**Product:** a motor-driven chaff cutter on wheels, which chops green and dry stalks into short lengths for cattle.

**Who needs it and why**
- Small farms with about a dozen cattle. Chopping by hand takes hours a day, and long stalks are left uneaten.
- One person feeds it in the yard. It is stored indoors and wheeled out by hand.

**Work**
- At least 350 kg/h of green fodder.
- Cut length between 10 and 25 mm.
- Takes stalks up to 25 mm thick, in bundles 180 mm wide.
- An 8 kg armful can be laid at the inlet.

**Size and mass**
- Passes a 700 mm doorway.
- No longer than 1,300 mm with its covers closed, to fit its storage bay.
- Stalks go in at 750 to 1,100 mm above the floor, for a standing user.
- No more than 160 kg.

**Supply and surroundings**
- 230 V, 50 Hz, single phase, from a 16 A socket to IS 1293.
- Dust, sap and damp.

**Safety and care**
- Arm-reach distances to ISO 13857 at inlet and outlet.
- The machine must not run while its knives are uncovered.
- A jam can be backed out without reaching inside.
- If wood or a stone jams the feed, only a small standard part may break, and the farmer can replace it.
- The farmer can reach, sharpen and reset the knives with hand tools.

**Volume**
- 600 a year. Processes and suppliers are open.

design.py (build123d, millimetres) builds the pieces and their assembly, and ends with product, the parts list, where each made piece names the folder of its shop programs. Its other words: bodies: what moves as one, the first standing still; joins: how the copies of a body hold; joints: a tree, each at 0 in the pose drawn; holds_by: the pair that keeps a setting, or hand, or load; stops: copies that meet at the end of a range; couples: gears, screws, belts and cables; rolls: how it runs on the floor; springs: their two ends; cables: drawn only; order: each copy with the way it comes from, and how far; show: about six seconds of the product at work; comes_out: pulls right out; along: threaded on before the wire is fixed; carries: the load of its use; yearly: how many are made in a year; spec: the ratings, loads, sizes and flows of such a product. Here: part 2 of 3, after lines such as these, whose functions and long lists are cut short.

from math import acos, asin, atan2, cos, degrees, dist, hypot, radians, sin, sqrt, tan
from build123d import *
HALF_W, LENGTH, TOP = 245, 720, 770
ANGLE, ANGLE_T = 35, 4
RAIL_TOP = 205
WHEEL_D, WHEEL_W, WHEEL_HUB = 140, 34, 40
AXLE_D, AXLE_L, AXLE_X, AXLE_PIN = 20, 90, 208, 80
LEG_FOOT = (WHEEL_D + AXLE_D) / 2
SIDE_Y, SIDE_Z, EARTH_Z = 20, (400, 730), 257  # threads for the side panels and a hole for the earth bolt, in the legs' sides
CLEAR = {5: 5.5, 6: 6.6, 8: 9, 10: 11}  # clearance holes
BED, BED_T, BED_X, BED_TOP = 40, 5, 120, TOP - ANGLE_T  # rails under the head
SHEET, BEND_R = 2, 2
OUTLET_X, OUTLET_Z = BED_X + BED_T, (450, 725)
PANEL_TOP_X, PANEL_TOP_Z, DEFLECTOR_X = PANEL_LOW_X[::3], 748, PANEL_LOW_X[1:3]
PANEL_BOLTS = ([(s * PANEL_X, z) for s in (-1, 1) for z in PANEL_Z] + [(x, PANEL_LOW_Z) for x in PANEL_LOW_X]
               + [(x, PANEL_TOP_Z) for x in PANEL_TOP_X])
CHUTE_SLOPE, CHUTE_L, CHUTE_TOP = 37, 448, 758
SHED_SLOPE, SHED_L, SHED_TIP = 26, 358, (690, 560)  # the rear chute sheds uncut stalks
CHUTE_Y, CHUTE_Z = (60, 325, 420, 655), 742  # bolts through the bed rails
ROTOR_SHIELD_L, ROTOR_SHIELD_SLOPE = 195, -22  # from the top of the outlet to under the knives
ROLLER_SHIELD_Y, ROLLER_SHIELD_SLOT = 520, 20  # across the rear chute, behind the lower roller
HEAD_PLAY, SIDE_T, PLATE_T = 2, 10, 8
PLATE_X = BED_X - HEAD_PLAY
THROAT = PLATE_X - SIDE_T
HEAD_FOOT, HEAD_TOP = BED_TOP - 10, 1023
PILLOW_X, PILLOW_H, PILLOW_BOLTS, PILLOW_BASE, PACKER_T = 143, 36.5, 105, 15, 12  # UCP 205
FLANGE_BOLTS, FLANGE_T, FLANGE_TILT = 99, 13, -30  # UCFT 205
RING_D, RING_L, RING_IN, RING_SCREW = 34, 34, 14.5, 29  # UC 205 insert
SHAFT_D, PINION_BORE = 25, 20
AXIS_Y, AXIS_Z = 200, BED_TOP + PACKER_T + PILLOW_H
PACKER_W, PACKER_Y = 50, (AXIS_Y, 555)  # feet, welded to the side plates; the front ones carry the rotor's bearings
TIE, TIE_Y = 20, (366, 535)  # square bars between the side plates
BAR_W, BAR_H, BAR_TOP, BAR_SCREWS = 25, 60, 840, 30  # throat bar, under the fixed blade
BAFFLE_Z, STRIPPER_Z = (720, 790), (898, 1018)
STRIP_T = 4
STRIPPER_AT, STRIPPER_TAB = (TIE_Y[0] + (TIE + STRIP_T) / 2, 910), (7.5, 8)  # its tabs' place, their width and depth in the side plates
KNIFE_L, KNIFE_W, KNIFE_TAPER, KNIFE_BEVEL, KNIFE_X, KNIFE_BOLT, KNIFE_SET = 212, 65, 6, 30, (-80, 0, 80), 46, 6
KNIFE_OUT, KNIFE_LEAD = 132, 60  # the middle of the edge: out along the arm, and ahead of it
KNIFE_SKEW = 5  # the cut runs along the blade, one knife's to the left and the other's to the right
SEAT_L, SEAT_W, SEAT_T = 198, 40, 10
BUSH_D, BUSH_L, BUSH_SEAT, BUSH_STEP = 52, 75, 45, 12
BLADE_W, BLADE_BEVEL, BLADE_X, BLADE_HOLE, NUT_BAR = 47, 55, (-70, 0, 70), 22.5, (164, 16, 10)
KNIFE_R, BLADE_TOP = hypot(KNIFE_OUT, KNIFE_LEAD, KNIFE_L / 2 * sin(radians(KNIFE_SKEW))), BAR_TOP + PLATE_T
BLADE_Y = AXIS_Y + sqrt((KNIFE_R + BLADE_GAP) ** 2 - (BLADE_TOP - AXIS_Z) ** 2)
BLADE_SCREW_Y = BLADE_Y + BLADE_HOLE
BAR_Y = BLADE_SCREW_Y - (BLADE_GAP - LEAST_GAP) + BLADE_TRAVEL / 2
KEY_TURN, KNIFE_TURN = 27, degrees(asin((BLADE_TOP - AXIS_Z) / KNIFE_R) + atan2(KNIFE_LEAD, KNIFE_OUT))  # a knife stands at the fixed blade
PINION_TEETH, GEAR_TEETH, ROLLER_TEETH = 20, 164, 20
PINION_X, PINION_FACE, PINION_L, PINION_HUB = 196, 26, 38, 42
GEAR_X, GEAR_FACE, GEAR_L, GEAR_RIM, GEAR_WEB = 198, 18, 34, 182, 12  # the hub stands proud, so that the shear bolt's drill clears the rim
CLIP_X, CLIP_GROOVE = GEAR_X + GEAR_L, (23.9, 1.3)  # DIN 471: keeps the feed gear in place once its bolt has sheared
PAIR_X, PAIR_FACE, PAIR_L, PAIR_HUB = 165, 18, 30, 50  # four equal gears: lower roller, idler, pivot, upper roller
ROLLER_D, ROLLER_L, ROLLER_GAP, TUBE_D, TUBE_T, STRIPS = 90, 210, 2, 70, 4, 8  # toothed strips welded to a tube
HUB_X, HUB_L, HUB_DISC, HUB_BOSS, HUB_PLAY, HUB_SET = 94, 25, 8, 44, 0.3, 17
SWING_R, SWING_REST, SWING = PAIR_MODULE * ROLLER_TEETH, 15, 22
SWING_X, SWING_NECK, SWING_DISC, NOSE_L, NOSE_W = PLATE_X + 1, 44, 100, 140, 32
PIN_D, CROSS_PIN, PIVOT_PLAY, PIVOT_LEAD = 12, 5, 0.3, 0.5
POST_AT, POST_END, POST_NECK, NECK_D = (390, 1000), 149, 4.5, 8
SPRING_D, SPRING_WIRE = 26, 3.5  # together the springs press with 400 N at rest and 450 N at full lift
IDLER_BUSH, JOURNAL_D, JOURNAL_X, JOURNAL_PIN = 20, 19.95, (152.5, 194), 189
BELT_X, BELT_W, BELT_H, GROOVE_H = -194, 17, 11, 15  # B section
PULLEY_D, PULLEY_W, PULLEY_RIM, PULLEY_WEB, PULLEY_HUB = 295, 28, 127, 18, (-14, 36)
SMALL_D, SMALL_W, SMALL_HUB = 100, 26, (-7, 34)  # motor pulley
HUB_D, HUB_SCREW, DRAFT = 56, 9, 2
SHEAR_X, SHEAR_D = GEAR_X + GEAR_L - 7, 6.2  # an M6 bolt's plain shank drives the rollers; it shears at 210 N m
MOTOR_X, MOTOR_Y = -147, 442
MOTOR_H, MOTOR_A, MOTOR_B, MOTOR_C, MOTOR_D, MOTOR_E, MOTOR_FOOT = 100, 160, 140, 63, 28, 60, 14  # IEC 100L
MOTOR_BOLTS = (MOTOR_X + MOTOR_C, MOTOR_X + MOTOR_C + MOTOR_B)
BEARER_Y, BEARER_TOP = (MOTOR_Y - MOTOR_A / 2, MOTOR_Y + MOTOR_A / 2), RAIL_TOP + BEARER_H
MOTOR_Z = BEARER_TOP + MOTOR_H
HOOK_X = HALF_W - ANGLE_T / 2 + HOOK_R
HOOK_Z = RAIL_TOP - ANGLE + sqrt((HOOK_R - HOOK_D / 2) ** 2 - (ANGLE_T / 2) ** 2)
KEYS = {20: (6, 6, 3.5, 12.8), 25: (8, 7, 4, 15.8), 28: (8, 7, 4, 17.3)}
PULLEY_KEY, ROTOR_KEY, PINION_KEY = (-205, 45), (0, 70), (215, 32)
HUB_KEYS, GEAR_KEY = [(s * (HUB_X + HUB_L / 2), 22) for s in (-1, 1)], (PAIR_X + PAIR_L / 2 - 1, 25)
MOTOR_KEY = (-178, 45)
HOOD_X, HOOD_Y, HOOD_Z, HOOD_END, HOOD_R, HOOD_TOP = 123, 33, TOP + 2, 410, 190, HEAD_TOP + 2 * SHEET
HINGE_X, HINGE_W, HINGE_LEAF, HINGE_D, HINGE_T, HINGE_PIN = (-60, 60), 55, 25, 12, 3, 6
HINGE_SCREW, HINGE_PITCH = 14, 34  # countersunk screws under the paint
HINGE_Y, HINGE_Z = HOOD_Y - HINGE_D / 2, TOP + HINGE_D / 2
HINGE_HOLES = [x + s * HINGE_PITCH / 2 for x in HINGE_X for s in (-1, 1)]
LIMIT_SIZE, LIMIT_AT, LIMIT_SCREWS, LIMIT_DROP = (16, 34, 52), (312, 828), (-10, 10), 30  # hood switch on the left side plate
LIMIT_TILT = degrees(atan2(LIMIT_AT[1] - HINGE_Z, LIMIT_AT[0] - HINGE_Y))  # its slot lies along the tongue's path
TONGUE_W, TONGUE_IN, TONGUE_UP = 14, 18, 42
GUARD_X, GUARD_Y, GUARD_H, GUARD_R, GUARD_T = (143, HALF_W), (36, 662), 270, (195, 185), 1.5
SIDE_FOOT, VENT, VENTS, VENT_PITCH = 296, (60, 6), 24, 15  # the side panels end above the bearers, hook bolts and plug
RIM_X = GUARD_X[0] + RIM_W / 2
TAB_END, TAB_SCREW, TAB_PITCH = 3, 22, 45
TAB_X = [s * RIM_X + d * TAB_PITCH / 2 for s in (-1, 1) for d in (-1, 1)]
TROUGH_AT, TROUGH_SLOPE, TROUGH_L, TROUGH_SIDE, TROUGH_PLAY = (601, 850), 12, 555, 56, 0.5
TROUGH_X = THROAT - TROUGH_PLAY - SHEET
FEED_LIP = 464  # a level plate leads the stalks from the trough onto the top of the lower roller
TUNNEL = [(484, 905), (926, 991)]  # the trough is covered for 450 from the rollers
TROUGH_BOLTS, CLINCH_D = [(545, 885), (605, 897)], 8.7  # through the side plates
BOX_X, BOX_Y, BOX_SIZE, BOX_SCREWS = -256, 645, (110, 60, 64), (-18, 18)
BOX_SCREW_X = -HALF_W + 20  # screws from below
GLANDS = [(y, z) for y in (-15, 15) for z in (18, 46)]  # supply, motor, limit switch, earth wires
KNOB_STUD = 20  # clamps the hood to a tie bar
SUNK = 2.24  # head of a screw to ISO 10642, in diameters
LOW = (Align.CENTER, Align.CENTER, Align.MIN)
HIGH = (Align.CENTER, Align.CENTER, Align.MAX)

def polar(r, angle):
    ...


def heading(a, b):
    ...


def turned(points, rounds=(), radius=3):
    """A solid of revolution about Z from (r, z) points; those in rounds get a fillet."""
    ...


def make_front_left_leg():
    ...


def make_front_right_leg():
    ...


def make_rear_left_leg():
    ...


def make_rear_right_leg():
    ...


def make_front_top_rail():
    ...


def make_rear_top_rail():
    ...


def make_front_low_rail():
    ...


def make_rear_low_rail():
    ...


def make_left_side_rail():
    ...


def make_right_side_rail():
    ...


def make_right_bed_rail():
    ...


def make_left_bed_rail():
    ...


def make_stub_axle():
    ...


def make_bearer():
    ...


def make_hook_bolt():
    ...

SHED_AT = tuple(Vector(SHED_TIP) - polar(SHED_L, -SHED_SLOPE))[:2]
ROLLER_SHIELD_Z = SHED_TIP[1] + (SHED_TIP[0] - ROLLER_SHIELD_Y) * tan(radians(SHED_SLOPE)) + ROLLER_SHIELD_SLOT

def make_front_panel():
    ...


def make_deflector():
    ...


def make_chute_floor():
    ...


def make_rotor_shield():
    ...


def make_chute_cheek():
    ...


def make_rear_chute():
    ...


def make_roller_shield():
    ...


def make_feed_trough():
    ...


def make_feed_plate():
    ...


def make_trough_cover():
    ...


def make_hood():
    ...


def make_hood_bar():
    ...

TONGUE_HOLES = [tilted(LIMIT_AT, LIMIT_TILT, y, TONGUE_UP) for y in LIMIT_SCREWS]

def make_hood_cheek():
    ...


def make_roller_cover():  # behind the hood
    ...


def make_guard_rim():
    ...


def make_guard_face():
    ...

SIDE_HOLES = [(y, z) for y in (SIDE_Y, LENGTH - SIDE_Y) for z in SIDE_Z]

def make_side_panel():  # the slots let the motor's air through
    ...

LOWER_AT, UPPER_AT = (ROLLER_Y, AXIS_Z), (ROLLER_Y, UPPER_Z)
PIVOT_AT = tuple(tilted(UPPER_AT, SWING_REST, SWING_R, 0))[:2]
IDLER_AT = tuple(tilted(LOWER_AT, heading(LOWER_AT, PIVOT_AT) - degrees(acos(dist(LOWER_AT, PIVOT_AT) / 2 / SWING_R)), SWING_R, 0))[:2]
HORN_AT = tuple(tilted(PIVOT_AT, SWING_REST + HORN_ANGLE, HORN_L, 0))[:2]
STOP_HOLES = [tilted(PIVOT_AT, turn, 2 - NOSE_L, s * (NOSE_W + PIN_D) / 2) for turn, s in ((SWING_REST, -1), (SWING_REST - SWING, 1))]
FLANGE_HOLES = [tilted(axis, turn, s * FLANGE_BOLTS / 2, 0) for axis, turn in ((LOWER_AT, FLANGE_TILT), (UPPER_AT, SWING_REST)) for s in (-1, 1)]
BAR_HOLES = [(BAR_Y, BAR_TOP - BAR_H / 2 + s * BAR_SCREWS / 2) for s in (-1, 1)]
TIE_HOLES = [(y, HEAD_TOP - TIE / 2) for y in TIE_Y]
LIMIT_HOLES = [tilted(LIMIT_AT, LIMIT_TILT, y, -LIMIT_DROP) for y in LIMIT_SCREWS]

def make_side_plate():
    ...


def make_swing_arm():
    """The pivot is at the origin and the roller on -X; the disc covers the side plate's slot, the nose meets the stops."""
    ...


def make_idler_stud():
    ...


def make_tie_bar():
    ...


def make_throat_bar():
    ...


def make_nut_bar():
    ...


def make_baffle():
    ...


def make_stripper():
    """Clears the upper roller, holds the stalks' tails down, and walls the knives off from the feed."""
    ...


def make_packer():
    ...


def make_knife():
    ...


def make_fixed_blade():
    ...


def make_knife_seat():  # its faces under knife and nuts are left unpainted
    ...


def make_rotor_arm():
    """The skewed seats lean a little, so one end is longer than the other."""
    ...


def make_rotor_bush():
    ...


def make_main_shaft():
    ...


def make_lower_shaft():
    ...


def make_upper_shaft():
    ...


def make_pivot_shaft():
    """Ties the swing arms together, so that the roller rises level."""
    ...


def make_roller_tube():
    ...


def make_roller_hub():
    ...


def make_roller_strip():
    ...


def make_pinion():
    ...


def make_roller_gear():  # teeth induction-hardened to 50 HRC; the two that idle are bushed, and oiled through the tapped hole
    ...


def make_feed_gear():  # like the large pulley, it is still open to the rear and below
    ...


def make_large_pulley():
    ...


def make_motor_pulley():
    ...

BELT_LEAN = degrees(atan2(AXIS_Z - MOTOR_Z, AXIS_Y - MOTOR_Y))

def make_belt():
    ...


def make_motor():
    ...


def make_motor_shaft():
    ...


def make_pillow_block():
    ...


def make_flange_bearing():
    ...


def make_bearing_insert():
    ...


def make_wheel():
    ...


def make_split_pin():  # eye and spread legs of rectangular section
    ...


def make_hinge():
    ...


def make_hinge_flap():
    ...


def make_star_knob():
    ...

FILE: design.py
def make_switch_box():
    long, deep, high = BOX_SIZE
    with BuildPart() as box:
        Box(long, deep, high, align=(Align.MIN, Align.CENTER, Align.MIN))
        fillet(box.edges().filter_by(Axis.X), 3)
        with BuildSketch(Plane.YZ.offset(10)), Locations((0, high / 2)):  # seam of the lid
            Rectangle(deep + 2, high + 2)
            RectangleRounded(deep - 1, high - 1, 2.5, mode=Mode.SUBTRACT)
        extrude(amount=0.6, mode=Mode.SUBTRACT)
        with Locations(*[Location((0, 0, high / 2 + s * 16), (0, 90, 0)) for s in (-1, 1)]):  # heads of the switch's screws
            Cylinder(3, 1.5, align=HIGH)
        with Locations(*[Location((long, y, z), (0, 90, 0)) for y, z in GLANDS]):
            Cylinder(9, 16, align=LOW)
        with Locations(Location((0, 0, high / 2), (0, 90, 0))):
            Cylinder(3.1, 12, align=LOW, mode=Mode.SUBTRACT)
        with Locations(*[(BOX_SCREW_X - BOX_X, y) for y in BOX_SCREWS]):  # brass inserts
            Cylinder(3, 13, align=LOW, mode=Mode.SUBTRACT)
    return box.part


def make_switch_knob():
    with BuildPart() as knob:
        with Locations((0, 0, 6)):
            Cylinder(3, 17.8, align=HIGH)
            Cylinder(11, 8, align=LOW)
            Box(8, 24, 16, align=LOW)
    return knob.part


def make_limit_switch():
    thick, wide, high = LIMIT_SIZE
    with BuildPart() as switch:
        Box(wide, high, thick, align=(Align.CENTER, Align.MAX, Align.MAX))
        fillet(switch.edges().filter_by(Axis.Z), 2)
        with Locations((0, 10 - high, -thick)):  # cable sleeve
            Cylinder(5, 10, align=HIGH)
        with Locations(*[(y, -LIMIT_DROP) for y in LIMIT_SCREWS]):
            Hole(CLEAR[5] / 2)
        with Locations((0, 0, PLATE_X - HOOD_X - SHEET / 2)):  # slot for the tongue
            Box(TONGUE_W + 4, 2 * (TONGUE_IN + 3), SHEET + 3, mode=Mode.SUBTRACT)
    return switch.part


def make_switch_tongue():
    with BuildPart() as tongue:
        with BuildSketch():
            with Locations((0, -TONGUE_IN)):
                RectangleRounded(TONGUE_W, TONGUE_IN + TONGUE_UP, 2, align=(Align.CENTER, Align.MIN))
            with Locations((0, 6 - TONGUE_IN)):  # the window that turns the switch's cam
                Rectangle(8, 6, mode=Mode.SUBTRACT)
            with Locations((0, TONGUE_UP)):
                SlotOverall(LIMIT_SIZE[1], TONGUE_W)
            with Locations(*[(y, TONGUE_UP) for y in LIMIT_SCREWS]):
                Circle(CLEAR[5] / 2, mode=Mode.SUBTRACT)
        extrude(amount=SHEET)
    return tongue.part


def make_roller_spring():
    r, long = (SPRING_D - SPRING_WIRE) / 2, dist(POST_AT, HORN_AT)
    eye = r - (SPRING_WIRE + NECK_D) / 2
    with BuildPart() as spring:
        with Locations((0, 0, long / 2)):
            Cylinder(SPRING_D / 2, long - 2 * eye - 10)
            Hole(SPRING_D / 2 - SPRING_WIRE)
        with Locations((0, 0, eye), (0, 0, long - eye)):
            Torus(r, SPRING_WIRE / 2, rotation=(0, 90, 0))
    return spring.part


def make_pin(d, length, neck=False):
    with BuildPart() as pin:
        Cylinder(d / 2, length, align=HIGH)
        chamfer(pin.edges().filter_by(GeomType.CIRCLE), d / 16)
        if neck:
            with Locations((0, 0, -POST_NECK)):
                Torus(NECK_D / 2 + 2.2, 2.2, mode=Mode.SUBTRACT)
    return pin.part


def make_circlip():
    r = CLIP_GROOVE[0] / 2
    with BuildPart() as clip:
        with BuildSketch():
            Circle(r + 2.5)
            with Locations((r + 2, -3), (r + 2, 3)):
                Circle(2.4)
                Circle(1, mode=Mode.SUBTRACT)
            Circle(r, mode=Mode.SUBTRACT)
            Rectangle(2 * r, 1.6, align=(Align.MIN, Align.CENTER), mode=Mode.SUBTRACT)
        extrude(amount=1.2)
    return clip.part


def make_clinch_nut():
    with BuildPart() as nut:
        Cylinder(5.5, 4, align=LOW)
        Cylinder(CLINCH_D / 2, 0.9, align=HIGH)
        Hole(3)
    return nut.part


def make_earth_lug():
    with BuildPart() as lug:
        with BuildSketch():
            Circle(6)
            Rectangle(12, 4, align=(Align.MIN, Align.CENTER))
            Circle(3.2, mode=Mode.SUBTRACT)
        extrude(amount=LUG_T)
        with Locations(Location((10, 0, 2.5), (0, 90, 0))):
            Cylinder(2.5, 8, align=LOW)
    return lug.part


def make_plug():
    with BuildPart() as plug:
        with BuildSketch() as outline:
            RegularPolygon(38, 3)
            fillet(outline.vertices(), 11)
        extrude(amount=14)
        with Locations((0, 0, 14)):  # pins to IS 1293, 16 A
            with Locations((19, 0)):
                Cylinder(4.35, 28.6, align=LOW)
            with Locations((-9.6, -12.7), (-9.6, 12.7)):
                Cylinder(3.5, 20.6, align=LOW)
    return plug.part


HEX = {5: (8, 3.5, 4.7), 6: (10, 4, 5.2), 8: (13, 5.3, 6.8), 10: (16, 6.4, 8.4)}  # across flats, head, nut
WASHER = {6: (6.4, 12, 1.6), 10: (10.5, 20, 2), 20: (21, 37, 3)}
SPRING_WASHER = {5: (5.1, 9.2, 1.2), 6: (6.1, 11.8, 1.6), 8: (8.1, 14.8, 2), 10: (10.2, 18.1, 2.2)}  # pressed flat
WIDE_WASHER, TOOTHED_WASHER, THRUST_WASHER, LUG_T = (10.5, 30, 2.5), (6.4, 11, 0.7), (25.2, 35, 2), 0.8


def hexagon(flats, high):
    with BuildPart() as head:
        with BuildSketch():
            RegularPolygon(flats / 2, 6, major_radius=False)
        extrude(amount=high)
        add(turned([(0, 0), (flats, 0), (flats, high - flats * 0.3), (flats / 2 - 0.1, high), (0, high)]), mode=Mode.INTERSECT)
    return head.part


def make_bolt(d, length):
    with BuildPart() as bolt:
        add(hexagon(*HEX[d][:2]))
        Cylinder(d / 2, length, align=HIGH)
    return bolt.part


def make_sunk_screw(d, length):
    with BuildPart() as screw:
        add(turned([(0, -length), (d / 2, -length), (d / 2, (1 - SUNK) * d / 2), (SUNK * d / 2, 0), (0, 0)]))
        with BuildSketch():
            RegularPolygon(round(0.6 * d) / 2, 6, major_radius=False)
        extrude(amount=-0.4 * d, mode=Mode.SUBTRACT)
    return screw.part


def make_set_screw(d, length):
    with BuildPart() as screw:
        add(turned([(0, -length), (d / 2 - 1, -length), (d / 2, 1 - length), (d / 2, 0), (0, 0)]))
        with BuildSketch():
            RegularPolygon(d / 4, 6, major_radius=False)
        extrude(amount=-d / 2.5, mode=Mode.SUBTRACT)
    return screw.part


def make_lock_nut(d):
    with BuildPart() as nut:
        add(hexagon(HEX[d][0], HEX[d][2]))
        Cylinder(HEX[d][0] / 2 - 0.5, HEX[d][2] + 0.3 * d, align=LOW)
        Hole(d / 2)
    return nut.part


def make_washer(bore, outside, t):
    with BuildPart() as washer:
        Cylinder(outside / 2, t, align=LOW)
        Hole(bore / 2)
    return washer.part


def make_key(bore, length):
    """Lies in its seat in a shaft along Z."""
    width, high, depth, _ = KEYS[bore]
    with BuildPart() as key:
        with BuildSketch(Plane((bore / 2 - depth, 0, 0), (0, 0, 1), (1, 0, 0))):
            SlotOverall(length, width)
        extrude(amount=high)
    return key.part


# ---------------------------------------------------------------- assembly

X, Y, Z = Vector(1, 0, 0), Vector(0, 1, 0), Vector(0, 0, 1)
SIDES = (-1, 1)


def at(x, y, z, way=Z, toward=None):
    """A place whose Z points along way, and whose X points along toward."""
    return Plane((x, y, z), x_dir=toward, z_dir=way).location


def side_view(x, y, z):
    return at(x, y, z, X, Y)


def along(axis, x, way=1):
    """A place on a shaft; way -1 turns the piece end for end and keeps its keyway."""
    return axis * Pos(0, 0, x) * Rot(0 if way > 0 else 180, 0, 0)


def on_washer(d):
    return Pos(0, 0, SPRING_WASHER[d][2])


def over_key(axis, x, bore, length):
    _, high, depth, _ = KEYS[bore]
    return along(axis, x) * Pos(bore / 2 - depth + high + length, 0, 0) * Rot(0, 90, 0)


def meshed(turn, driver, driven):
    """How far a roller gear is turned to mesh with the one before it."""
    return (2 * heading(driver, driven) + 180 + 180 / ROLLER_TEETH - turn) % (360 / ROLLER_TEETH)


IDLER_TURN = meshed(90, LOWER_AT, IDLER_AT)
PIVOT_TURN = meshed(IDLER_TURN, IDLER_AT, PIVOT_AT)
MAIN, ARMS = (side_view(0, AXIS_Y, AXIS_Z) * Rot(0, 0, turn) for turn in (KEY_TURN, KNIFE_TURN))
LOWER = side_view(0, *LOWER_AT) * Rot(0, 0, 90)
UPPER = side_view(0, *UPPER_AT) * Rot(0, 0, 6 * 360 / ROLLER_TEETH + meshed(PIVOT_TURN, PIVOT_AT, UPPER_AT))  # strip against gap
IDLERS = [side_view(0, *IDLER_AT) * Rot(0, 0, IDLER_TURN), side_view(0, *PIVOT_AT) * Rot(0, 0, PIVOT_TURN)]
STUD, CRADLE = side_view(0, *IDLER_AT) * Rot(0, 0, -90), side_view(0, *PIVOT_AT) * Rot(0, 0, SWING_REST)
DRIVE = side_view(0, MOTOR_Y, MOTOR_Z) * Rot(0, 0, 90)
ROLLERS, STRIP_PLACES = (LOWER, UPPER), PolarLocations(TUBE_D / 2, STRIPS).locations
FLANGES = [(LOWER_AT, FLANGE_TILT, PLATE_X), (UPPER_AT, SWING_REST, SWING_X + SIDE_T)]
KNIVES = [ARMS * Rot(0, 0, a) * Location((0, 0, 0), (KNIFE_OUT, -KNIFE_LEAD, 0), s * KNIFE_SKEW) * at(KNIFE_OUT, -KNIFE_LEAD, 0, -X, Z)
          for a, s in ((0, -1), (180, 1))]
WHEELS = [(s, y) for y in (ANGLE_T / 2, LENGTH - ANGLE_T / 2) for s in SIDES]
RINGS = ([along(MAIN, s * (PILLOW_X - RING_IN), s) for s in SIDES]
         + [along(axis, s * (x + 1.5), s) for axis, (_, _, x) in zip(ROLLERS, FLANGES) for s in SIDES])
PILLOW_HOLES, HEAD_HOLES = ([(s * PILLOW_X, y + d * PILLOW_BOLTS / 2) for s in SIDES for d in SIDES] for y in PACKER_Y)
MOTOR_HOLES = [(x, y) for y in BEARER_Y for x in MOTOR_BOLTS]
HOOKS = [(s, y) for y in BEARER_Y for s in SIDES]
TAB_HOLES = [(x, y) for y in (TAB_SCREW, LENGTH - TAB_SCREW) for x in TAB_X]

THROAT_SEATS, TIE_SEATS, TROUGH_SEATS = ([at(s * PLATE_X, y, z, s * X) for s in SIDES for y, z in holes] for holes in (BAR_HOLES, TIE_HOLES, TROUGH_BOLTS))
FLANGE_SEATS = [at(s * (FLANGES[i // 2][2] + FLANGE_T), p.X, p.Y, s * X) for s in SIDES for i, p in enumerate(FLANGE_HOLES)]
CHUTE_SEATS = [at(s * BED_X, y, CHUTE_Z, -s * X) for s in SIDES for y in CHUTE_Y]
BOX_SEATS = [at(BOX_SCREW_X, BOX_Y + y, RAIL_TOP - ANGLE_T, -Z) for y in BOX_SCREWS]
LIMIT = side_view(-PLATE_X, *LIMIT_AT) * Rot(0, 0, LIMIT_TILT)
LIMIT_SEATS = [at(-PLATE_X - LIMIT_SIZE[0], p.X, p.Y, -X) for p in LIMIT_HOLES]
SIDE_SEATS = [at(s * (HALF_W + GUARD_T), y, z, s * X) for s in SIDES for y, z in SIDE_HOLES]
SPRING_ENDS = [[Vector(s * (POST_END - POST_NECK), *end) for end in (POST_AT, HORN_AT)] for s in SIDES]
COVER_SEAT = Pos(0, TIE_Y[1], HEAD_TOP + SHEET)
EARTH = at(ANGLE_T - HALF_W, LENGTH - ANGLE / 2, EARTH_Z, X, -Z)
SHEAR_SEATS = [along(LOWER, SHEAR_X) * at(s * (HUB_D / 2 + 0.5), 0, 0, s * X, Y) for s in SIDES]
PILLOW_TOP = BED_TOP + PACKER_T + PILLOW_BASE
PLUG_AT = Vector(-272, 553, BEARER_TOP)

if __name__ == "__main__":
    axle, wheel, split_pin, bearer, hook = make_stub_axle(), make_wheel(), make_split_pin(), make_bearer(), make_hook_bolt()
    plate, tie, packer, pillow, flange = make_side_plate(), make_tie_bar(), make_packer(), make_pillow_block(), make_flange_bearing()

    ring, arm, seat, knife = make_bearing_insert(), make_rotor_arm(), make_knife_seat(), make_knife()
    tube, hub, strip, pair = make_roller_tube(), make_roller_hub(), make_roller_strip(), make_roller_gear()
    rim, face, cheek, chute_cheek = make_guard_rim(), make_guard_face(), make_hood_cheek(), make_chute_cheek()
    side_panel = make_side_panel()
    hinge, flap, swing_arm, spring, clinch = make_hinge(), make_hinge_flap(), make_swing_arm(), make_roller_spring(), make_clinch_nut()
    stop, cross_pin = make_pin(PIN_D, 2 * SIDE_T), make_pin(CROSS_PIN, 40)
    post, horn_post = (make_pin(PIN_D, long, neck=True) for long in (40, 30))
    m5x12, m5x25, m6x16, m6x20, m8x20, m8x25, m10x25, m10x35, m10x50, m10x80 = (
        make_bolt(*size) for size in [(5, 12), (5, 25), (6, 16), (6, 20), (8, 20), (8, 25), (10, 25), (10, 35), (10, 50), (10, 80)])
    blade_screw, hinge_screw = make_sunk_screw(8, 80), make_sunk_screw(5, 12)
    nut5, nut6, nut8, nut10 = (make_lock_nut(d) for d in HEX)
    washer6, washer10, washer20, wide10, bush = (make_washer(*size) for size in [*WASHER.values(), WIDE_WASHER, (IDLER_BUSH, SHAFT_D, PAIR_L)])
    spring5, spring6, spring8, spring10 = (make_washer(*size) for size in SPRING_WASHER.values())
    grub6x6, grub6x8, grub8x10 = make_set_screw(6, 6), make_set_screw(6, 8), make_set_screw(8, 10)
    hub_key, gear_key = make_key(SHAFT_D, HUB_KEYS[0][1]), make_key(SHAFT_D, GEAR_KEY[1])

    assembly = Compound(children=[
        at(-HALF_W, 0, LEG_FOOT, Z, X) * make_front_left_leg(),  # Front left leg-1
        at(HALF_W, 0, LEG_FOOT, Z, Y) * make_front_right_leg(),  # Front right leg-1
        at(-HALF_W, LENGTH, LEG_FOOT, Z, -Y) * make_rear_left_leg(),  # Rear left leg-1
        at(HALF_W, LENGTH, LEG_FOOT, Z, -X) * make_rear_right_leg(),  # Rear right leg-1
        at(-HALF_W, 0, TOP, X, -Z) * make_front_top_rail(),  # Front top rail-1
        at(HALF_W, LENGTH, TOP, -X, -Z) * make_rear_top_rail(),  # Rear top rail-1
        at(ANGLE - HALF_W, 0, RAIL_TOP, X, -Z) * make_front_low_rail(),  # Front low rail-1
        at(HALF_W - ANGLE, LENGTH, RAIL_TOP, -X, -Z) * make_rear_low_rail(),  # Rear low rail-1
        at(-HALF_W, ANGLE, RAIL_TOP, Y, X) * make_left_side_rail(),  # Left side rail-1
        at(HALF_W, LENGTH - ANGLE, RAIL_TOP, -Y, -X) * make_right_side_rail(),  # Right side rail-1
        at(-BED_X, ANGLE_T, BED_TOP, Y, -Z) * make_left_bed_rail(),  # Left bed rail-1
        at(BED_X, ANGLE_T, BED_TOP, Y, X) * make_right_bed_rail(),  # Right bed rail-1
        *[at(s * AXLE_X, y, WHEEL_D / 2, s * X, Y) * axle for s, y in WHEELS],  # Stub axle
        *[at(s * (HALF_W + 0.6 + WHEEL_HUB / 2), y, WHEEL_D / 2, s * X, Y) * wheel for s, y in WHEELS],  # Wheel
        *[Pos(s * (AXLE_X + AXLE_PIN), y, WHEEL_D / 2) * split_pin for s, y in WHEELS],  # Split pin

        *[side_view(x, AXIS_Y, AXIS_Z) * plate for x in (-PLATE_X, THROAT)],  # Side plate
        *[Pos(0, y, HEAD_TOP - TIE / 2) * tie for y in TIE_Y],  # Tie bar
        Pos(0, BAR_Y, BAR_TOP - BAR_H / 2) * make_throat_bar(),  # Throat bar-1
        at(0, BAR_Y - BAR_W / 2, BAFFLE_Z[0], -Y, X) * make_baffle(),  # Baffle-1
        at(0, STRIPPER_AT[0] + STRIP_T / 2, STRIPPER_Z[0], -Y, X) * make_stripper(),  # Stripper-1
        *[place * spring10 for place in THROAT_SEATS],  # Throat washer
        *[place * on_washer(10) * m10x25 for place in THROAT_SEATS],  # Throat screw
        *[place * spring8 for place in TIE_SEATS],  # Tie washer
        *[place * on_washer(8) * m8x25 for place in TIE_SEATS],  # Tie screw
        at(0, BLADE_Y, BLADE_TOP, -Z, -X) * make_fixed_blade(),  # Fixed blade-1
        Pos(0, BLADE_SCREW_Y, BAR_TOP - BAR_H - NUT_BAR[2] / 2) * make_nut_bar(),  # Nut bar-1
        *[Pos(x, BLADE_SCREW_Y, BLADE_TOP) * blade_screw for x in BLADE_X],  # Blade screw
        *[along(side_view(0, *axis) * Rot(0, 0, turn), s * x, s) * flange for axis, turn, x in FLANGES for s in SIDES],  # Flange bearing
        *[place * spring10 for place in FLANGE_SEATS],  # Flange washer
        *[place * on_washer(10) * m10x25 for place in FLANGE_SEATS],  # Flange screw
        *[Pos(s * PILLOW_X, y, BED_TOP) * packer for s in SIDES for y in PACKER_Y],  # Packer
        *[side_view(s * PILLOW_X, AXIS_Y, AXIS_Z) * pillow for s in SIDES],  # Pillow block
        *[place * ring for place in RINGS[:2]],  # Pillow insert
        *[place * ring for place in RINGS[2:]],  # Flange insert
        *[place * at(SHAFT_D / 2 + 6, 0, RING_SCREW, X) * grub6x6 for place in RINGS],  # Bearing set screw
        *[Pos(x, y, PILLOW_TOP) * washer10 for x, y in PILLOW_HOLES],  # Pillow washer
        *[Pos(x, y, PILLOW_TOP + WASHER[10][2]) * m10x50 for x, y in PILLOW_HOLES],  # Pillow bolt
        *[at(x, y, BED_TOP - BED_T, -Z) * nut10 for x, y in PILLOW_HOLES],  # Pillow nut
        *[Pos(x, y, BED_TOP + PACKER_T) * m10x35 for x, y in HEAD_HOLES],  # Head screw
        *[at(x, y, BED_TOP - BED_T, -Z) * nut10 for x, y in HEAD_HOLES],  # Head nut

        MAIN * make_main_shaft(),  # Main shaft-1
        MAIN * make_rotor_bush(),  # Rotor bush-1
        *[along(ARMS, x) * Rot(0, 0, a) * arm for x, a in ((BUSH_STEP - BUSH_L / 2 - PLATE_T, 180), (BUSH_L / 2 - BUSH_STEP, 0))],  # Rotor arm
        *[place * Pos(0, KNIFE_BOLT, PLATE_T) * seat for place in KNIVES],  # Knife seat
        *[place * knife for place in KNIVES],  # Knife
        *[place * at(x, KNIFE_BOLT, 0, -Z) * washer10 for place in KNIVES for x in KNIFE_X],  # Knife washer
        *[place * at(x, KNIFE_BOLT, -WASHER[10][2], -Z) * m10x35 for place in KNIVES for x in KNIFE_X],  # Knife bolt
        *[place * Pos(x, KNIFE_BOLT, PLATE_T + SEAT_T) * nut10 for place in KNIVES for x in KNIFE_X],  # Knife nut
        along(MAIN, BELT_X, -1) * make_large_pulley(),  # Large pulley-1
        along(MAIN, PINION_X) * make_pinion(),  # Pinion-1
        along(MAIN, PULLEY_KEY[0]) * make_key(SHAFT_D, PULLEY_KEY[1]),  # Pulley key-1
        along(MAIN, ROTOR_KEY[0]) * make_key(SHAFT_D, ROTOR_KEY[1]),  # Rotor key-1
        along(MAIN, PINION_KEY[0]) * make_key(PINION_BORE, PINION_KEY[1]),  # Pinion key-1

        LOWER * make_lower_shaft(),  # Lower shaft-1
        UPPER * make_upper_shaft(),  # Upper shaft-1
        *[axis * tube for axis in ROLLERS],  # Roller tube
        *[along(axis, s * HUB_X, s) * hub for axis in ROLLERS for s in SIDES],  # Roller hub
        *[along(axis * p, 0, (-1) ** k) * at(0, -STRIP_T / 2, 0, Y, Z) * strip for axis in ROLLERS for k, p in enumerate(STRIP_PLACES)],  # Roller strip
        *[over_key(axis, s * (HUB_X + HUB_SET), SHAFT_D, 6) * grub6x6 for axis in ROLLERS for s in SIDES],  # Hub set screw
        *[along(axis, x) * hub_key for axis in ROLLERS for x, _ in HUB_KEYS],  # Roller key
        *[along(axis, GEAR_KEY[0]) * gear_key for axis in ROLLERS],  # Gear key
        *[place * pair for place in [along(axis, PAIR_X) for axis in ROLLERS] + [along(axis, PAIR_X + PAIR_FACE, -1) for axis in IDLERS]],  # Roller gear
        along(LOWER, GEAR_X - THRUST_WASHER[2]) * make_washer(*THRUST_WASHER),  # Thrust washer-1
        along(LOWER, GEAR_X) * make_feed_gear(),  # Feed gear-1
        along(LOWER, CLIP_X + 0.1) * make_circlip(),  # Circlip-1
        SHEAR_SEATS[1] * make_bolt(6, 65),  # Shear bolt-1
        SHEAR_SEATS[0] * nut6,  # Shear nut-1
        *[over_key(axis, x, bore, 8) * grub6x8 for axis, x, bore in [
            (MAIN, PINION_X + (PINION_FACE + PINION_L) / 2, PINION_BORE),
            *[(axis, PAIR_X + (PAIR_FACE + PAIR_L) / 2, SHAFT_D) for axis in ROLLERS]]],  # Gear set screw
        *[over_key(axis, x, bore, 10) * grub8x10 for axis, x, bore in [
            (MAIN, 0, SHAFT_D), (MAIN, BELT_X - PULLEY_HUB[1] + HUB_SCREW, SHAFT_D), (DRIVE, BELT_X + SMALL_HUB[1] - HUB_SCREW, MOTOR_D)]],  # Set screw

        CRADLE * make_pivot_shaft(),  # Pivot shaft-1
        *[along(CRADLE, x) * swing_arm for x in (-SWING_X - SIDE_T, SWING_X)],  # Swing arm
        *[CRADLE * at(0, 20, s * (SWING_X + SIDE_T / 2), Y) * cross_pin for s in SIDES],  # Cross pin
        *[at(s * (PLATE_X + SIDE_T), p.X, p.Y, s * X) * stop for s in SIDES for p in STOP_HOLES],  # Stop pin
        *[at(s * POST_END, *POST_AT, s * X) * post for s in SIDES],  # Spring post
        *[at(s * POST_END, *HORN_AT, s * X) * horn_post for s in SIDES],  # Horn post
        *[at(*a, b - a, X) * spring for a, b in SPRING_ENDS],  # Roller spring
        along(STUD, PLATE_X) * make_idler_stud(),  # Idler stud-1
        *[along(axis, PAIR_X + PAIR_FACE, -1) * bush for axis in IDLERS],  # Idler bush
        *[along(axis, PAIR_X + PAIR_FACE + 0.5) * washer20 for axis in IDLERS],  # Idler washer
        *[axis * at(0, 0, JOURNAL_PIN, Y, Z) * split_pin for axis in (STUD, CRADLE)],  # Idler pin

        *[Pos(0, y, RAIL_TOP) * bearer for y in BEARER_Y],  # Bearer
        *[at(s * HOOK_X, y, HOOK_Z, Z, s * X) * hook for s, y in HOOKS],  # Hook bolt
        *[Pos(s * HOOK_X, y, BEARER_TOP) * wide10 for s, y in HOOKS],  # Hook washer
        *[Pos(s * HOOK_X, y, BEARER_TOP + WIDE_WASHER[2]) * nut10 for s, y in HOOKS],  # Hook nut
        side_view(MOTOR_X, MOTOR_Y, MOTOR_Z) * make_motor(),  # Motor-1
        along(DRIVE, MOTOR_X) * make_motor_shaft(),  # Motor shaft-1
        along(DRIVE, MOTOR_KEY[0]) * make_key(MOTOR_D, MOTOR_KEY[1]),  # Motor key-1
        along(DRIVE, BELT_X) * make_motor_pulley(),  # Motor pulley-1
        side_view(BELT_X, MOTOR_Y, MOTOR_Z) * Rot(0, 0, BELT_LEAN) * make_belt(),  # Belt-1
        *[at(x, y, RAIL_TOP, -Z) * wide10 for x, y in MOTOR_HOLES],  # Bearer washer
        *[at(x, y, RAIL_TOP - WIDE_WASHER[2], -Z) * m10x80 for x, y in MOTOR_HOLES],  # Motor bolt
        *[Pos(x, y, BEARER_TOP + MOTOR_FOOT) * washer10 for x, y in MOTOR_HOLES],  # Motor washer
        *[Pos(x, y, BEARER_TOP + MOTOR_FOOT + WASHER[10][2]) * nut10 for x, y in MOTOR_HOLES],  # Motor nut
        Pos(BOX_X, BOX_Y, RAIL_TOP) * make_switch_box(),  # Switch box-1
        at(BOX_X, BOX_Y, RAIL_TOP + BOX_SIZE[2] / 2, -X, Y) * make_switch_knob(),  # Switch knob-1
        *[place * spring6 for place in BOX_SEATS],  # Switch washer
        *[place * on_washer(6) * m6x16 for place in BOX_SEATS],  # Switch screw
        LIMIT * make_limit_switch(),  # Limit switch-1
        along(LIMIT, PLATE_X - HOOD_X - SHEET) * make_switch_tongue(),  # Switch tongue-1
        *[at(-HOOD_X - SHEET, p.X, p.Y, -X) * m5x12 for p in TONGUE_HOLES],  # Tongue screw

        *[at(SHEET - HOOD_X, p.X, p.Y, X) * nut5 for p in TONGUE_HOLES],  # Tongue nut
        *[place * spring5 for place in LIMIT_SEATS],  # Limit washer
        *[place * on_washer(5) * m5x25 for place in LIMIT_SEATS],  # Limit screw
        EARTH * at(0, 0, -ANGLE_T, -Z) * m6x16,  # Earth bolt-1
        EARTH * make_washer(*TOOTHED_WASHER),  # Earth washer-1
        EARTH * Pos(0, 0, TOOTHED_WASHER[2]) * make_earth_lug(),  # Earth lug-1
        EARTH * Pos(0, 0, TOOTHED_WASHER[2] + LUG_T) * nut6,  # Earth nut-1
        Pos(PLUG_AT) * make_plug(),  # Plug-1

        at(0, 0, OUTLET_Z[0], -Y, X) * make_front_panel(),  # Front panel-1
        Pos(0, 0, OUTLET_Z[0]) * Rot(CHUTE_SLOPE, 0, 0) * Pos(0, 0, -SHEET) * make_chute_floor(),  # Chute floor-1
        *[side_view(x, 0, OUTLET_Z[0]) * chute_cheek for x in (-OUTLET_X - SHEET, OUTLET_X)],  # Chute cheek
        Pos(0, 0, OUTLET_Z[1]) * Rot(ROTOR_SHIELD_SLOPE, 0, 0) * make_rotor_shield(),  # Rotor shield-1
        Pos(0, *SHED_AT) * Rot(-SHED_SLOPE, 0, 0) * make_rear_chute(),  # Rear chute-1
        at(0, ROLLER_SHIELD_Y, ROLLER_SHIELD_Z, -Y, X) * make_roller_shield(),  # Roller shield-1
        *[place * m8x20 for place in CHUTE_SEATS],  # Chute bolt

        *[place * at(0, 0, -BED_T - SHEET, -Z) * nut8 for place in CHUTE_SEATS],  # Chute nut
        Pos(0, -SHEET, PANEL_TOP_Z) * make_deflector(),  # Deflector-1
        *[at(x, -SHEET, z, -Y) * m8x20 for x, z in PANEL_BOLTS],  # Panel bolt
        *[at(x, -2 * SHEET, PANEL_TOP_Z, -Y) * m8x20 for x in DEFLECTOR_X],  # Deflector bolt
        *[at(x, ANGLE_T, z, Y) * nut8 for x, z in PANEL_BOLTS + [(x, PANEL_TOP_Z) for x in DEFLECTOR_X]],  # Panel nut
        Pos(0, *TROUGH_AT) * Rot(TROUGH_SLOPE, 0, 0) * make_feed_trough(),  # Feed trough-1
        Pos(0, FEED_LIP, TROUGH_AT[1] - SHEET) * make_feed_plate(),  # Feed plate-1
        Pos(0, *TUNNEL[0]) * Rot(heading(*TUNNEL), 0, 0) * make_trough_cover(),  # Trough cover-1
        *[at(s * TROUGH_X, y, z, -s * X) * clinch for s in SIDES for y, z in TROUGH_BOLTS],  # Trough nut
        *[place * spring6 for place in TROUGH_SEATS],  # Trough washer
        *[place * on_washer(6) * m6x20 for place in TROUGH_SEATS],  # Trough screw
        Pos(0, TIE_Y[0], HEAD_TOP) * make_roller_cover(),  # Roller cover-1
        COVER_SEAT * spring8,  # Cover washer-1
        COVER_SEAT * on_washer(8) * m8x20,  # Cover screw-1
        Pos(0, HOOD_Y, HOOD_Z) * make_hood(),  # Hood-1
        Pos(0, HOOD_Y + SHEET, HOOD_Z) * make_hood_bar(),  # Hood bar-1
        *[side_view(x, HOOD_Y + SHEET, HOOD_Z) * cheek for x in (-HOOD_X, HOOD_X - SHEET)],  # Hood cheek
        *[Pos(x, HINGE_Y, HINGE_Z) * hinge for x in HINGE_X],  # Hinge
        *[at(x, HINGE_Y, HINGE_Z, -Y, -X) * flap for x in HINGE_X],  # Hinge flap
        *[at(x, HOOD_Y - HINGE_T, HINGE_Z + HINGE_SCREW, -Y) * hinge_screw for x in HINGE_HOLES],  # Flap screw
        *[Pos(x, HINGE_Y - HINGE_SCREW, TOP + HINGE_T) * hinge_screw for x in HINGE_HOLES],  # Hinge screw
        Pos(0, TIE_Y[0], HOOD_TOP) * make_star_knob(),  # Star knob-1
        *[Pos(s * RIM_X, 0, TOP) * rim for s in SIDES],  # Guard rim
        *[side_view(x, GUARD_Y[0], TOP) * face for x in (-GUARD_X[1], GUARD_X[1] - GUARD_T)],  # Guard face
        *[Pos(x, y, TOP + GUARD_T) * washer6 for x, y in TAB_HOLES],  # Guard washer
        *[Pos(x, y, TOP + GUARD_T + WASHER[6][2]) * m6x16 for x, y in TAB_HOLES],  # Guard screw
        *[at(x, y, TOP - ANGLE_T, -Z) * nut6 for x, y in TAB_HOLES],  # Guard nut
        *[side_view(x, 0, SIDE_FOOT) * side_panel for x in (-HALF_W - GUARD_T, HALF_W)],  # Side panel
        *[place * spring5 for place in SIDE_SEATS],  # Side washer
        *[place * on_washer(5) * m5x12 for place in SIDE_SEATS],  # Side screw
    ])


def copies(piece, *numbers):
    """copies("Pin", 3) is Pin-1 to Pin-3, copies("Pin", 2, 4) is Pin-2 to Pin-4."""
    return [f"{piece}-{n}" for n in range(numbers[0] if len(numbers) > 1 else 1, numbers[-1] + 1)]


def made(material, finish, *names):
    return {n: {"folder": n.lower().replace(" ", "_"), "material": material, "finish": finish} for n in names}


def bought(what, *names, **more):
    return {n: {"bought": what, **more} for n in names}


def put(names, way=None, travel=None, **more):
    return {"put": [names] if isinstance(names, str) else names, **({"from": way, "travel": travel} if way else {}), **more}


def group(name, *steps):
    return {"group": name, "steps": list(steps)}


def welds(piece, *others):
    return [[piece, other, "weld"] for other in others]


def way_of(place, direction=Z):
    """A direction of a placed piece, in the product's frame."""
    return (place * Pos(direction)).position - place.position


def hinge_joint(name, moves, y, z, x=0, on="frame", **more):
    return {"name": name, "type": "hinge", "on": on, "moves": moves, "at": [x, y, z], "axis": X, **more}


def both_sides(left, right, travel):
    return [put(left, -X, travel), put(right, X, travel)]


def screwed(what, way, travel, *numbers):
    return [put(copies(f"{what} {piece}", *numbers), way, travel) for piece in ("washer", "screw")]


def cord(d, *points, finish="black rubber"):
    return {"d": d, "finish": finish, "through": [["frame", point, way] for point, way in points]}


def roller_copies(i):
    pairs = [c for piece in ("Roller hub", "Roller key", "Hub set screw", "Flange insert") for c in copies(piece, 2 * i + 1, 2 * i + 2)]
    return [f"Roller tube-{i + 1}", f"Roller gear-{i + 1}", f"Gear key-{i + 1}", f"Gear set screw-{i + 2}", *pairs,
            *copies("Bearing set screw", 2 * i + 3, 2 * i + 4), *copies("Roller strip", i * STRIPS + 1, (i + 1) * STRIPS)]


def rotor_steps():
    outward = [way_of(place, -Z) for place in KNIVES]
    steps = [put("Rotor bush-1"), *both_sides(["Rotor arm-1"], ["Rotor arm-2"], 30)]
    steps += [put(f"Knife seat-{n}", out, 30) for n, out in enumerate(outward, 1)]
    steps += [put("@main shaft", X, 300), put("Set screw-1", way_of(MAIN, X), 20)]
    for n, out in enumerate(outward, 1):
        steps += [put(f"Knife-{n}", out, 20)]
        steps += [put(copies(f"Knife {piece}", 3 * n - 2, 3 * n), way, 45) for piece, way in (("washer", out), ("bolt", out), ("nut", -out))]
    return [group("main shaft", put("Main shaft-1"), put("Rotor key-1", way_of(MAIN, X), 15)), group("rotor", *steps)]


def roller_steps(i, axis, shaft_name):
    strips = [put(f"Roller strip-{i * STRIPS + k + 1}", way_of(axis, polar(1, k * 360 / STRIPS)), 20) for k in range(STRIPS)]
    return [group(f"shaft {i + 1}", put(shaft_name), put(copies("Roller key", 2 * i + 1, 2 * i + 2), way_of(axis, X), 20)),
            group(f"roller {i + 1}", put(f"Roller tube-{i + 1}"), put(f"Roller hub-{2 * i + 1}", -X, 30), put(f"Roller hub-{2 * i + 2}", X, 30),
                  *strips, put(f"@shaft {i + 1}", X, 300), put(copies("Hub set screw", 2 * i + 1, 2 * i + 2), way_of(axis, X), 20))]


def plate_steps(n, s):
    """A side plate with what is welded to it and pressed into it."""
    welded = copies("Packer", 2 * n - 1, 2 * n) + ["Idler stud-1"] * (s > 0)
    return [group(f"plate {n}", put(f"Side plate-{n}"), put(welded, s * X, 30), put([*copies("Stop pin", 2 * n - 1, 2 * n), f"Spring post-{n}"], s * X, 30)),
            group(f"swing arm {n}", put(f"Swing arm-{n}"), put(f"Horn post-{n}", s * X, 30))]


GREEN, ORANGE, STEEL, MILD = "#0a8550 paint", "#e8500c paint", "steel", "mild steel S235"
MOTOR = "motor IEC 100L B3, 1.5 kW 230 V single phase 1440 rpm, with capacitor"
SWITCH = ("enclosed rotary motor switch, forward-off-reverse, 230 V 16 A IP55, two-pole, "
          "with thermal trip 10 A, short-circuit trip, no-volt release and cable glands")  # reverse backs a jam out of the rollers
PILLOW, FLANGE = "pillow block bearing UCP 205", "oval flanged bearing unit UCFT 205"
LOCK_WASHER, PIN = ({"finish": "zinc steel", "material": material} for material in ("spring steel", "free-cutting steel 11SMnPb30"))
RING_THREAD = [{"male": False, "d": 6, "pitch": 1, "from": [RING_D / 2, 0, RING_SCREW], "to": [SHAFT_D / 2, 0, RING_SCREW]}]
KNOB_OUT = 360 * 48
TO_PLUG, TO_MOTOR, TO_LIMIT, TO_EARTH = (Vector(BOX_X + BOX_SIZE[0] + 16, BOX_Y + y, RAIL_TOP + z) for y, z in GLANDS)
IN_LEG = Vector(8 - HALF_W, LENGTH - 8, 0)

product = {
    "name": "Motor-driven chaff cutter",
    "yearly": 600,
    "pieces": {
        **made(MILD, GREEN, "Front left leg", "Front right leg", "Rear left leg", "Rear right leg", "Front top rail", "Rear top rail",
               "Front low rail", "Rear low rail", "Left side rail", "Right side rail", "Left bed rail", "Right bed rail", "Stub axle",
               "Side plate", "Tie bar", "Throat bar", "Baffle", "Packer", "Hood bar", "Rotor bush", "Rotor arm", "Knife seat",
               "Roller tube", "Roller hub", "Roller strip", "Nut bar", "Stripper", "Swing arm", "Idler stud"),
        **made("steel DC01", GREEN, "Front panel", "Chute floor", "Chute cheek", "Rear chute", "Hood", "Hood cheek", "Rotor shield", "Roller shield", "Side panel"),
        **made("steel DC01", ORANGE, "Deflector", "Feed trough", "Roller cover", "Guard rim", "Guard face", "Feed plate", "Trough cover"),
        **made("steel C45", STEEL, "Main shaft", "Upper shaft", "Pivot shaft", "Pinion", "Roller gear"),
        **made("alloy steel 42CrMo4", STEEL, "Lower shaft"),  # bright bar, tempered to 30 HRC as sold: two gears hang outside its bearing
        **made("tool steel O1", STEEL, "Knife", "Fixed blade"),
        **made("cast iron", GREEN, "Large pulley", "Feed gear"),
        **made("cast iron", "#343a4c paint", "Motor pulley"),
        **made("structural steel S355", "zinc steel", "Hook bolt"),
        **made("pine", "pine", "Bearer"),
        **bought(MOTOR, "Motor", finish="#434c60 paint", material="aluminium A380", grams=21000),
        **bought(MOTOR, "Motor shaft", finish=STEEL, material="steel C45", grams=500),
        **bought("cogged V-belt BX 63, 17 x 11", "Belt", finish="black rubber", material="rubber", grams=320),
        **bought("wheel 140 x 34, plain bore 20.5", "Wheel", finish="#2c2f3a plastic", material="PP", grams=400),
        **bought("split pin ISO 1234 4x32", "Split pin", "Idler pin", finish="zinc steel", material=MILD, set=True),
        **bought(PILLOW, "Pillow block", finish=GREEN, material="cast iron", grams=650),
        **bought(PILLOW, "Pillow insert", finish=STEEL, material="bearing steel 100Cr6", threads=RING_THREAD),
        **bought(FLANGE, "Flange bearing", finish=GREEN, material="cast iron", grams=500),
        **bought(FLANGE, "Flange insert", finish=STEEL, material="bearing steel 100Cr6", threads=RING_THREAD),
        **bought("sintered bronze bush 20x25x30", "Idler bush", finish="bronze", material="sintered bronze"),
        **bought("extension spring, wire 3.5, outer 26, free length 135, 27 coils, 5 N/mm", "Roller spring",
                 finish="zinc steel", material="spring steel", grams=160),
        **bought("grooved pin ISO 8744 12x20", "Stop pin", **PIN), **bought("spring pin ISO 8752 5x40", "Cross pin", **LOCK_WASHER),
        **bought("grooved pin with neck DIN 1469 C 12x40", "Spring post", **PIN), **bought("grooved pin with neck DIN 1469 C 12x30", "Horn post", **PIN),
        **bought("circlip DIN 471 25x1.2", "Circlip", finish="blackened steel", material="spring steel", flexible=True),
        **bought("support washer DIN 988 S 25x35x2", "Thrust washer", finish=STEEL, material="spring steel"),
        **bought("butt hinge 55 x 50 x 3", "Hinge", "Hinge flap", finish=GREEN, material=MILD),
        **bought("star knob 50, stud M8x20 with nylon locking patch", "Star knob", finish="black plastic", material="PA6", grams=35,
                 threads=[{"male": True, "d": 8, "pitch": 1.25, "from": [0, 0, 0], "to": [0, 0, -KNOB_STUD]}]),
        **bought(SWITCH, "Switch box", finish="white plastic", material="ABS V0", grams=300,
                 threads=[{"male": False, "d": 6, "pitch": 1, "from": [BOX_SCREW_X - BOX_X, y, 0], "to": [BOX_SCREW_X - BOX_X, y, 13]} for y in BOX_SCREWS]),
        **bought(SWITCH, "Switch knob", finish="black plastic", material="ABS V0", grams=10),
        **bought("tongue-operated safety switch 250 V 10 A IP67, direct opening action, with cable", "Limit switch",
                 finish="black paint", material="zinc", grams=90),
        **bought("straight tongue for the safety switch", "Switch tongue", finish=STEEL, material="stainless steel 304"),
        **bought("ring terminal M6, 2.5 mm2", "Earth lug", finish="copper", material="copper"),
        **bought("three-pin plug 230 V 16 A, IS 1293", "Plug", finish="black plastic", material="PVC", grams=70),
        **bought("parallel key DIN 6885 A 8x7x45", "Pulley key", "Motor key", finish=STEEL, material="steel C45"),
        **bought("parallel key DIN 6885 A 8x7x22", "Roller key", finish=STEEL, material="steel C45"),
        **bought("parallel key DIN 6885 A 8x7x70", "Rotor key", finish=STEEL, material="steel C45"),
        **bought("parallel key DIN 6885 A 8x7x25", "Gear key", finish=STEEL, material="steel C45"),
        **bought("parallel key DIN 6885 A 6x6x32", "Pinion key", finish=STEEL, material="steel C45"),
        **bought("washer ISO 7093 M10", "Hook washer", "Bearer washer", finish="zinc steel", material=MILD),
        **bought("toothed lock washer DIN 6798 M6", "Earth washer", **LOCK_WASHER),
        **bought("lock washer DIN 127 M5", "Limit washer", "Side washer", **LOCK_WASHER), **bought("lock washer DIN 127 M6", "Switch washer", "Trough washer", **LOCK_WASHER),
        **bought("lock washer DIN 127 M8", "Tie washer", "Cover washer", **LOCK_WASHER),
        **bought("lock washer DIN 127 M10", "Throat washer", "Flange washer", **LOCK_WASHER),
        **bought("ISO7089 M6", "Guard washer"), **bought("ISO7089 M20", "Idler washer"),
        **bought("ISO7089 M10", "Pillow washer", "Motor washer", "Knife washer"),
        **bought("hexagon bolt with plain shank DIN 931 M6x65, class 5.6", "Shear bolt", finish="zinc steel", material="cold-heading steel C10C",
                 threads=[{"male": True, "d": 6, "pitch": 1, "from": [0, 0, -47], "to": [0, 0, -65]}]),
        # The other hexagon bolts are of class 8.8.
        **bought("ISO4017 M5x25", "Limit screw"), **bought("ISO4017 M6x16", "Guard screw", "Switch screw", "Earth bolt"),
        **bought("ISO4017 M6x20", "Trough screw"), **bought("ISO4017 M8x20", "Panel bolt", "Deflector bolt", finish=GREEN),
        **bought("ISO4017 M8x20", "Cover screw", "Chute bolt"), **bought("ISO4017 M8x25", "Tie screw"),
        **bought("ISO4017 M5x12", "Tongue screw", "Side screw"), **bought("ISO4017 M10x25", "Throat screw", "Flange screw"),
        **bought("ISO4017 M10x35", "Knife bolt", "Head screw"), **bought("ISO4017 M10x50", "Pillow bolt"), **bought("ISO4017 M10x80", "Motor bolt"),
        **bought("ISO7040 M5", "Tongue nut"), **bought("ISO7040 M6", "Guard nut", "Shear nut", "Earth nut"),
        **bought("ISO7040 M8", "Panel nut", "Chute nut"), **bought("CLINCH M6", "Trough nut"),
        **bought("ISO7040 M10", "Knife nut", "Pillow nut", "Motor nut", "Hook nut", "Head nut"),
        # These have a nylon locking patch on the thread
        **bought("ISO10642 M5x12", "Hinge screw", "Flap screw", finish=GREEN), **bought("ISO10642 M8x80", "Blade screw"),
        **bought("ISO4026 M6x6", "Bearing set screw", "Hub set screw"), **bought("ISO4026 M6x8", "Gear set screw"), **bought("ISO4026 M8x10", "Set screw"),
    },
    "bodies": {
        "frame": ["Front left leg-1"],
        "motor": ["Motor shaft-1", "Motor key-1", "Motor pulley-1", "Set screw-3"],
        "rotor": ["Main shaft-1", "Rotor bush-1", *copies("Rotor arm", 2), *copies("Knife seat", 2), *copies("Knife", 2), *copies("Knife bolt", 6),
                  *copies("Knife washer", 6), *copies("Knife nut", 6), "Large pulley-1", "Pinion-1", "Pulley key-1", "Rotor key-1", "Pinion key-1",
                  "Gear set screw-1", *copies("Set screw", 2), *copies("Pillow insert", 2), *copies("Bearing set screw", 2)],
        "lower roller": ["Lower shaft-1", "Feed gear-1", "Shear bolt-1", "Shear nut-1", "Thrust washer-1", "Circlip-1", *roller_copies(0)],
        "upper roller": ["Upper shaft-1", *roller_copies(1)],
        "cradle": ["Pivot shaft-1", *copies("Swing arm", 2), *copies("Cross pin", 2), *copies("Horn post", 2), *copies("Flange bearing", 3, 4),
                   *[f"Flange {piece}-{n}" for piece in ("washer", "screw") for n in (3, 4, 7, 8)], "Idler washer-2", "Idler pin-2"],
        "idler": ["Roller gear-3", "Idler bush-1"],
        "pivot gear": ["Roller gear-4", "Idler bush-2"],
        "blade": ["Fixed blade-1", "Nut bar-1", *copies("Blade screw", 3)],
        "hood": ["Hood-1", "Hood bar-1", *copies("Hood cheek", 2), *copies("Hinge flap", 2), *copies("Flap screw", 4),
                 "Switch tongue-1", *copies("Tongue screw", 2), *copies("Tongue nut", 2)],
        "knob": ["Star knob-1"],
        "switch": ["Switch knob-1"],
        **{f"wheel {n}": [f"Wheel-{n}"] for n in range(1, 5)},
    },
    "joins": [  # MIG: butt welds at the frame's corners, flare welds at the axles, fillets elsewhere
        *welds("Front left leg-1", "Front top rail-1", "Front low rail-1", "Left side rail-1", "Stub axle-1"),
        *welds("Front right leg-1", "Front top rail-1", "Front low rail-1", "Right side rail-1", "Stub axle-2"),
        *welds("Rear left leg-1", "Rear top rail-1", "Rear low rail-1", "Left side rail-1", "Stub axle-3"),
        *welds("Rear right leg-1", "Rear top rail-1", "Rear low rail-1", "Right side rail-1", "Stub axle-4"),
        *welds("Left bed rail-1", "Front top rail-1", "Rear top rail-1"), *welds("Right bed rail-1", "Front top rail-1", "Rear top rail-1"),
        *welds("Hood-1", "Hood bar-1", *copies("Hood cheek", 2)), *welds("Hood bar-1", *copies("Hood cheek", 2)),
        *welds("Front panel-1", "Chute floor-1", *copies("Chute cheek", 2)), *welds("Chute floor-1", *copies("Chute cheek", 2)),
        *welds("Rotor shield-1", "Front panel-1", *copies("Chute cheek", 2)), *welds("Rear chute-1", "Roller shield-1"),
        *welds("Feed trough-1", "Feed plate-1", "Trough cover-1"), *welds("Throat bar-1", "Baffle-1"), *welds("Tie bar-1", "Stripper-1"),
        *welds("Side plate-1", *copies("Packer", 2)), *welds("Side plate-2", *copies("Packer", 3, 4), "Idler stud-1"),
        *welds("Guard rim-1", "Guard face-1"), *welds("Guard rim-2", "Guard face-2"),
        *welds("Rotor arm-1", "Rotor bush-1", *copies("Knife seat", 2)), *welds("Rotor arm-2", "Rotor bush-1", *copies("Knife seat", 2)),
        *welds("Roller tube-1", *copies("Roller hub", 2), *copies("Roller strip", STRIPS)),
        *welds("Roller tube-2", *copies("Roller hub", 3, 4), *copies("Roller strip", STRIPS + 1, 2 * STRIPS)),
        *[[pin, host, "press"] for n in (1, 2) for pin, host in [
            (f"Stop pin-{2 * n - 1}", f"Side plate-{n}"), (f"Stop pin-{2 * n}", f"Side plate-{n}"), (f"Spring post-{n}", f"Side plate-{n}"),
            (f"Horn post-{n}", f"Swing arm-{n}"), (f"Cross pin-{n}", f"Swing arm-{n}"), (f"Cross pin-{n}", "Pivot shaft-1"),
            (f"Idler bush-{n}", f"Roller gear-{n + 2}")]],
        *[[nut, "Feed trough-1", "press"] for nut in copies("Trough nut", 4)],
        ["Circlip-1", "Lower shaft-1", "snap"], ["Plug-1", "Bearer-2", "rests"],
    ],
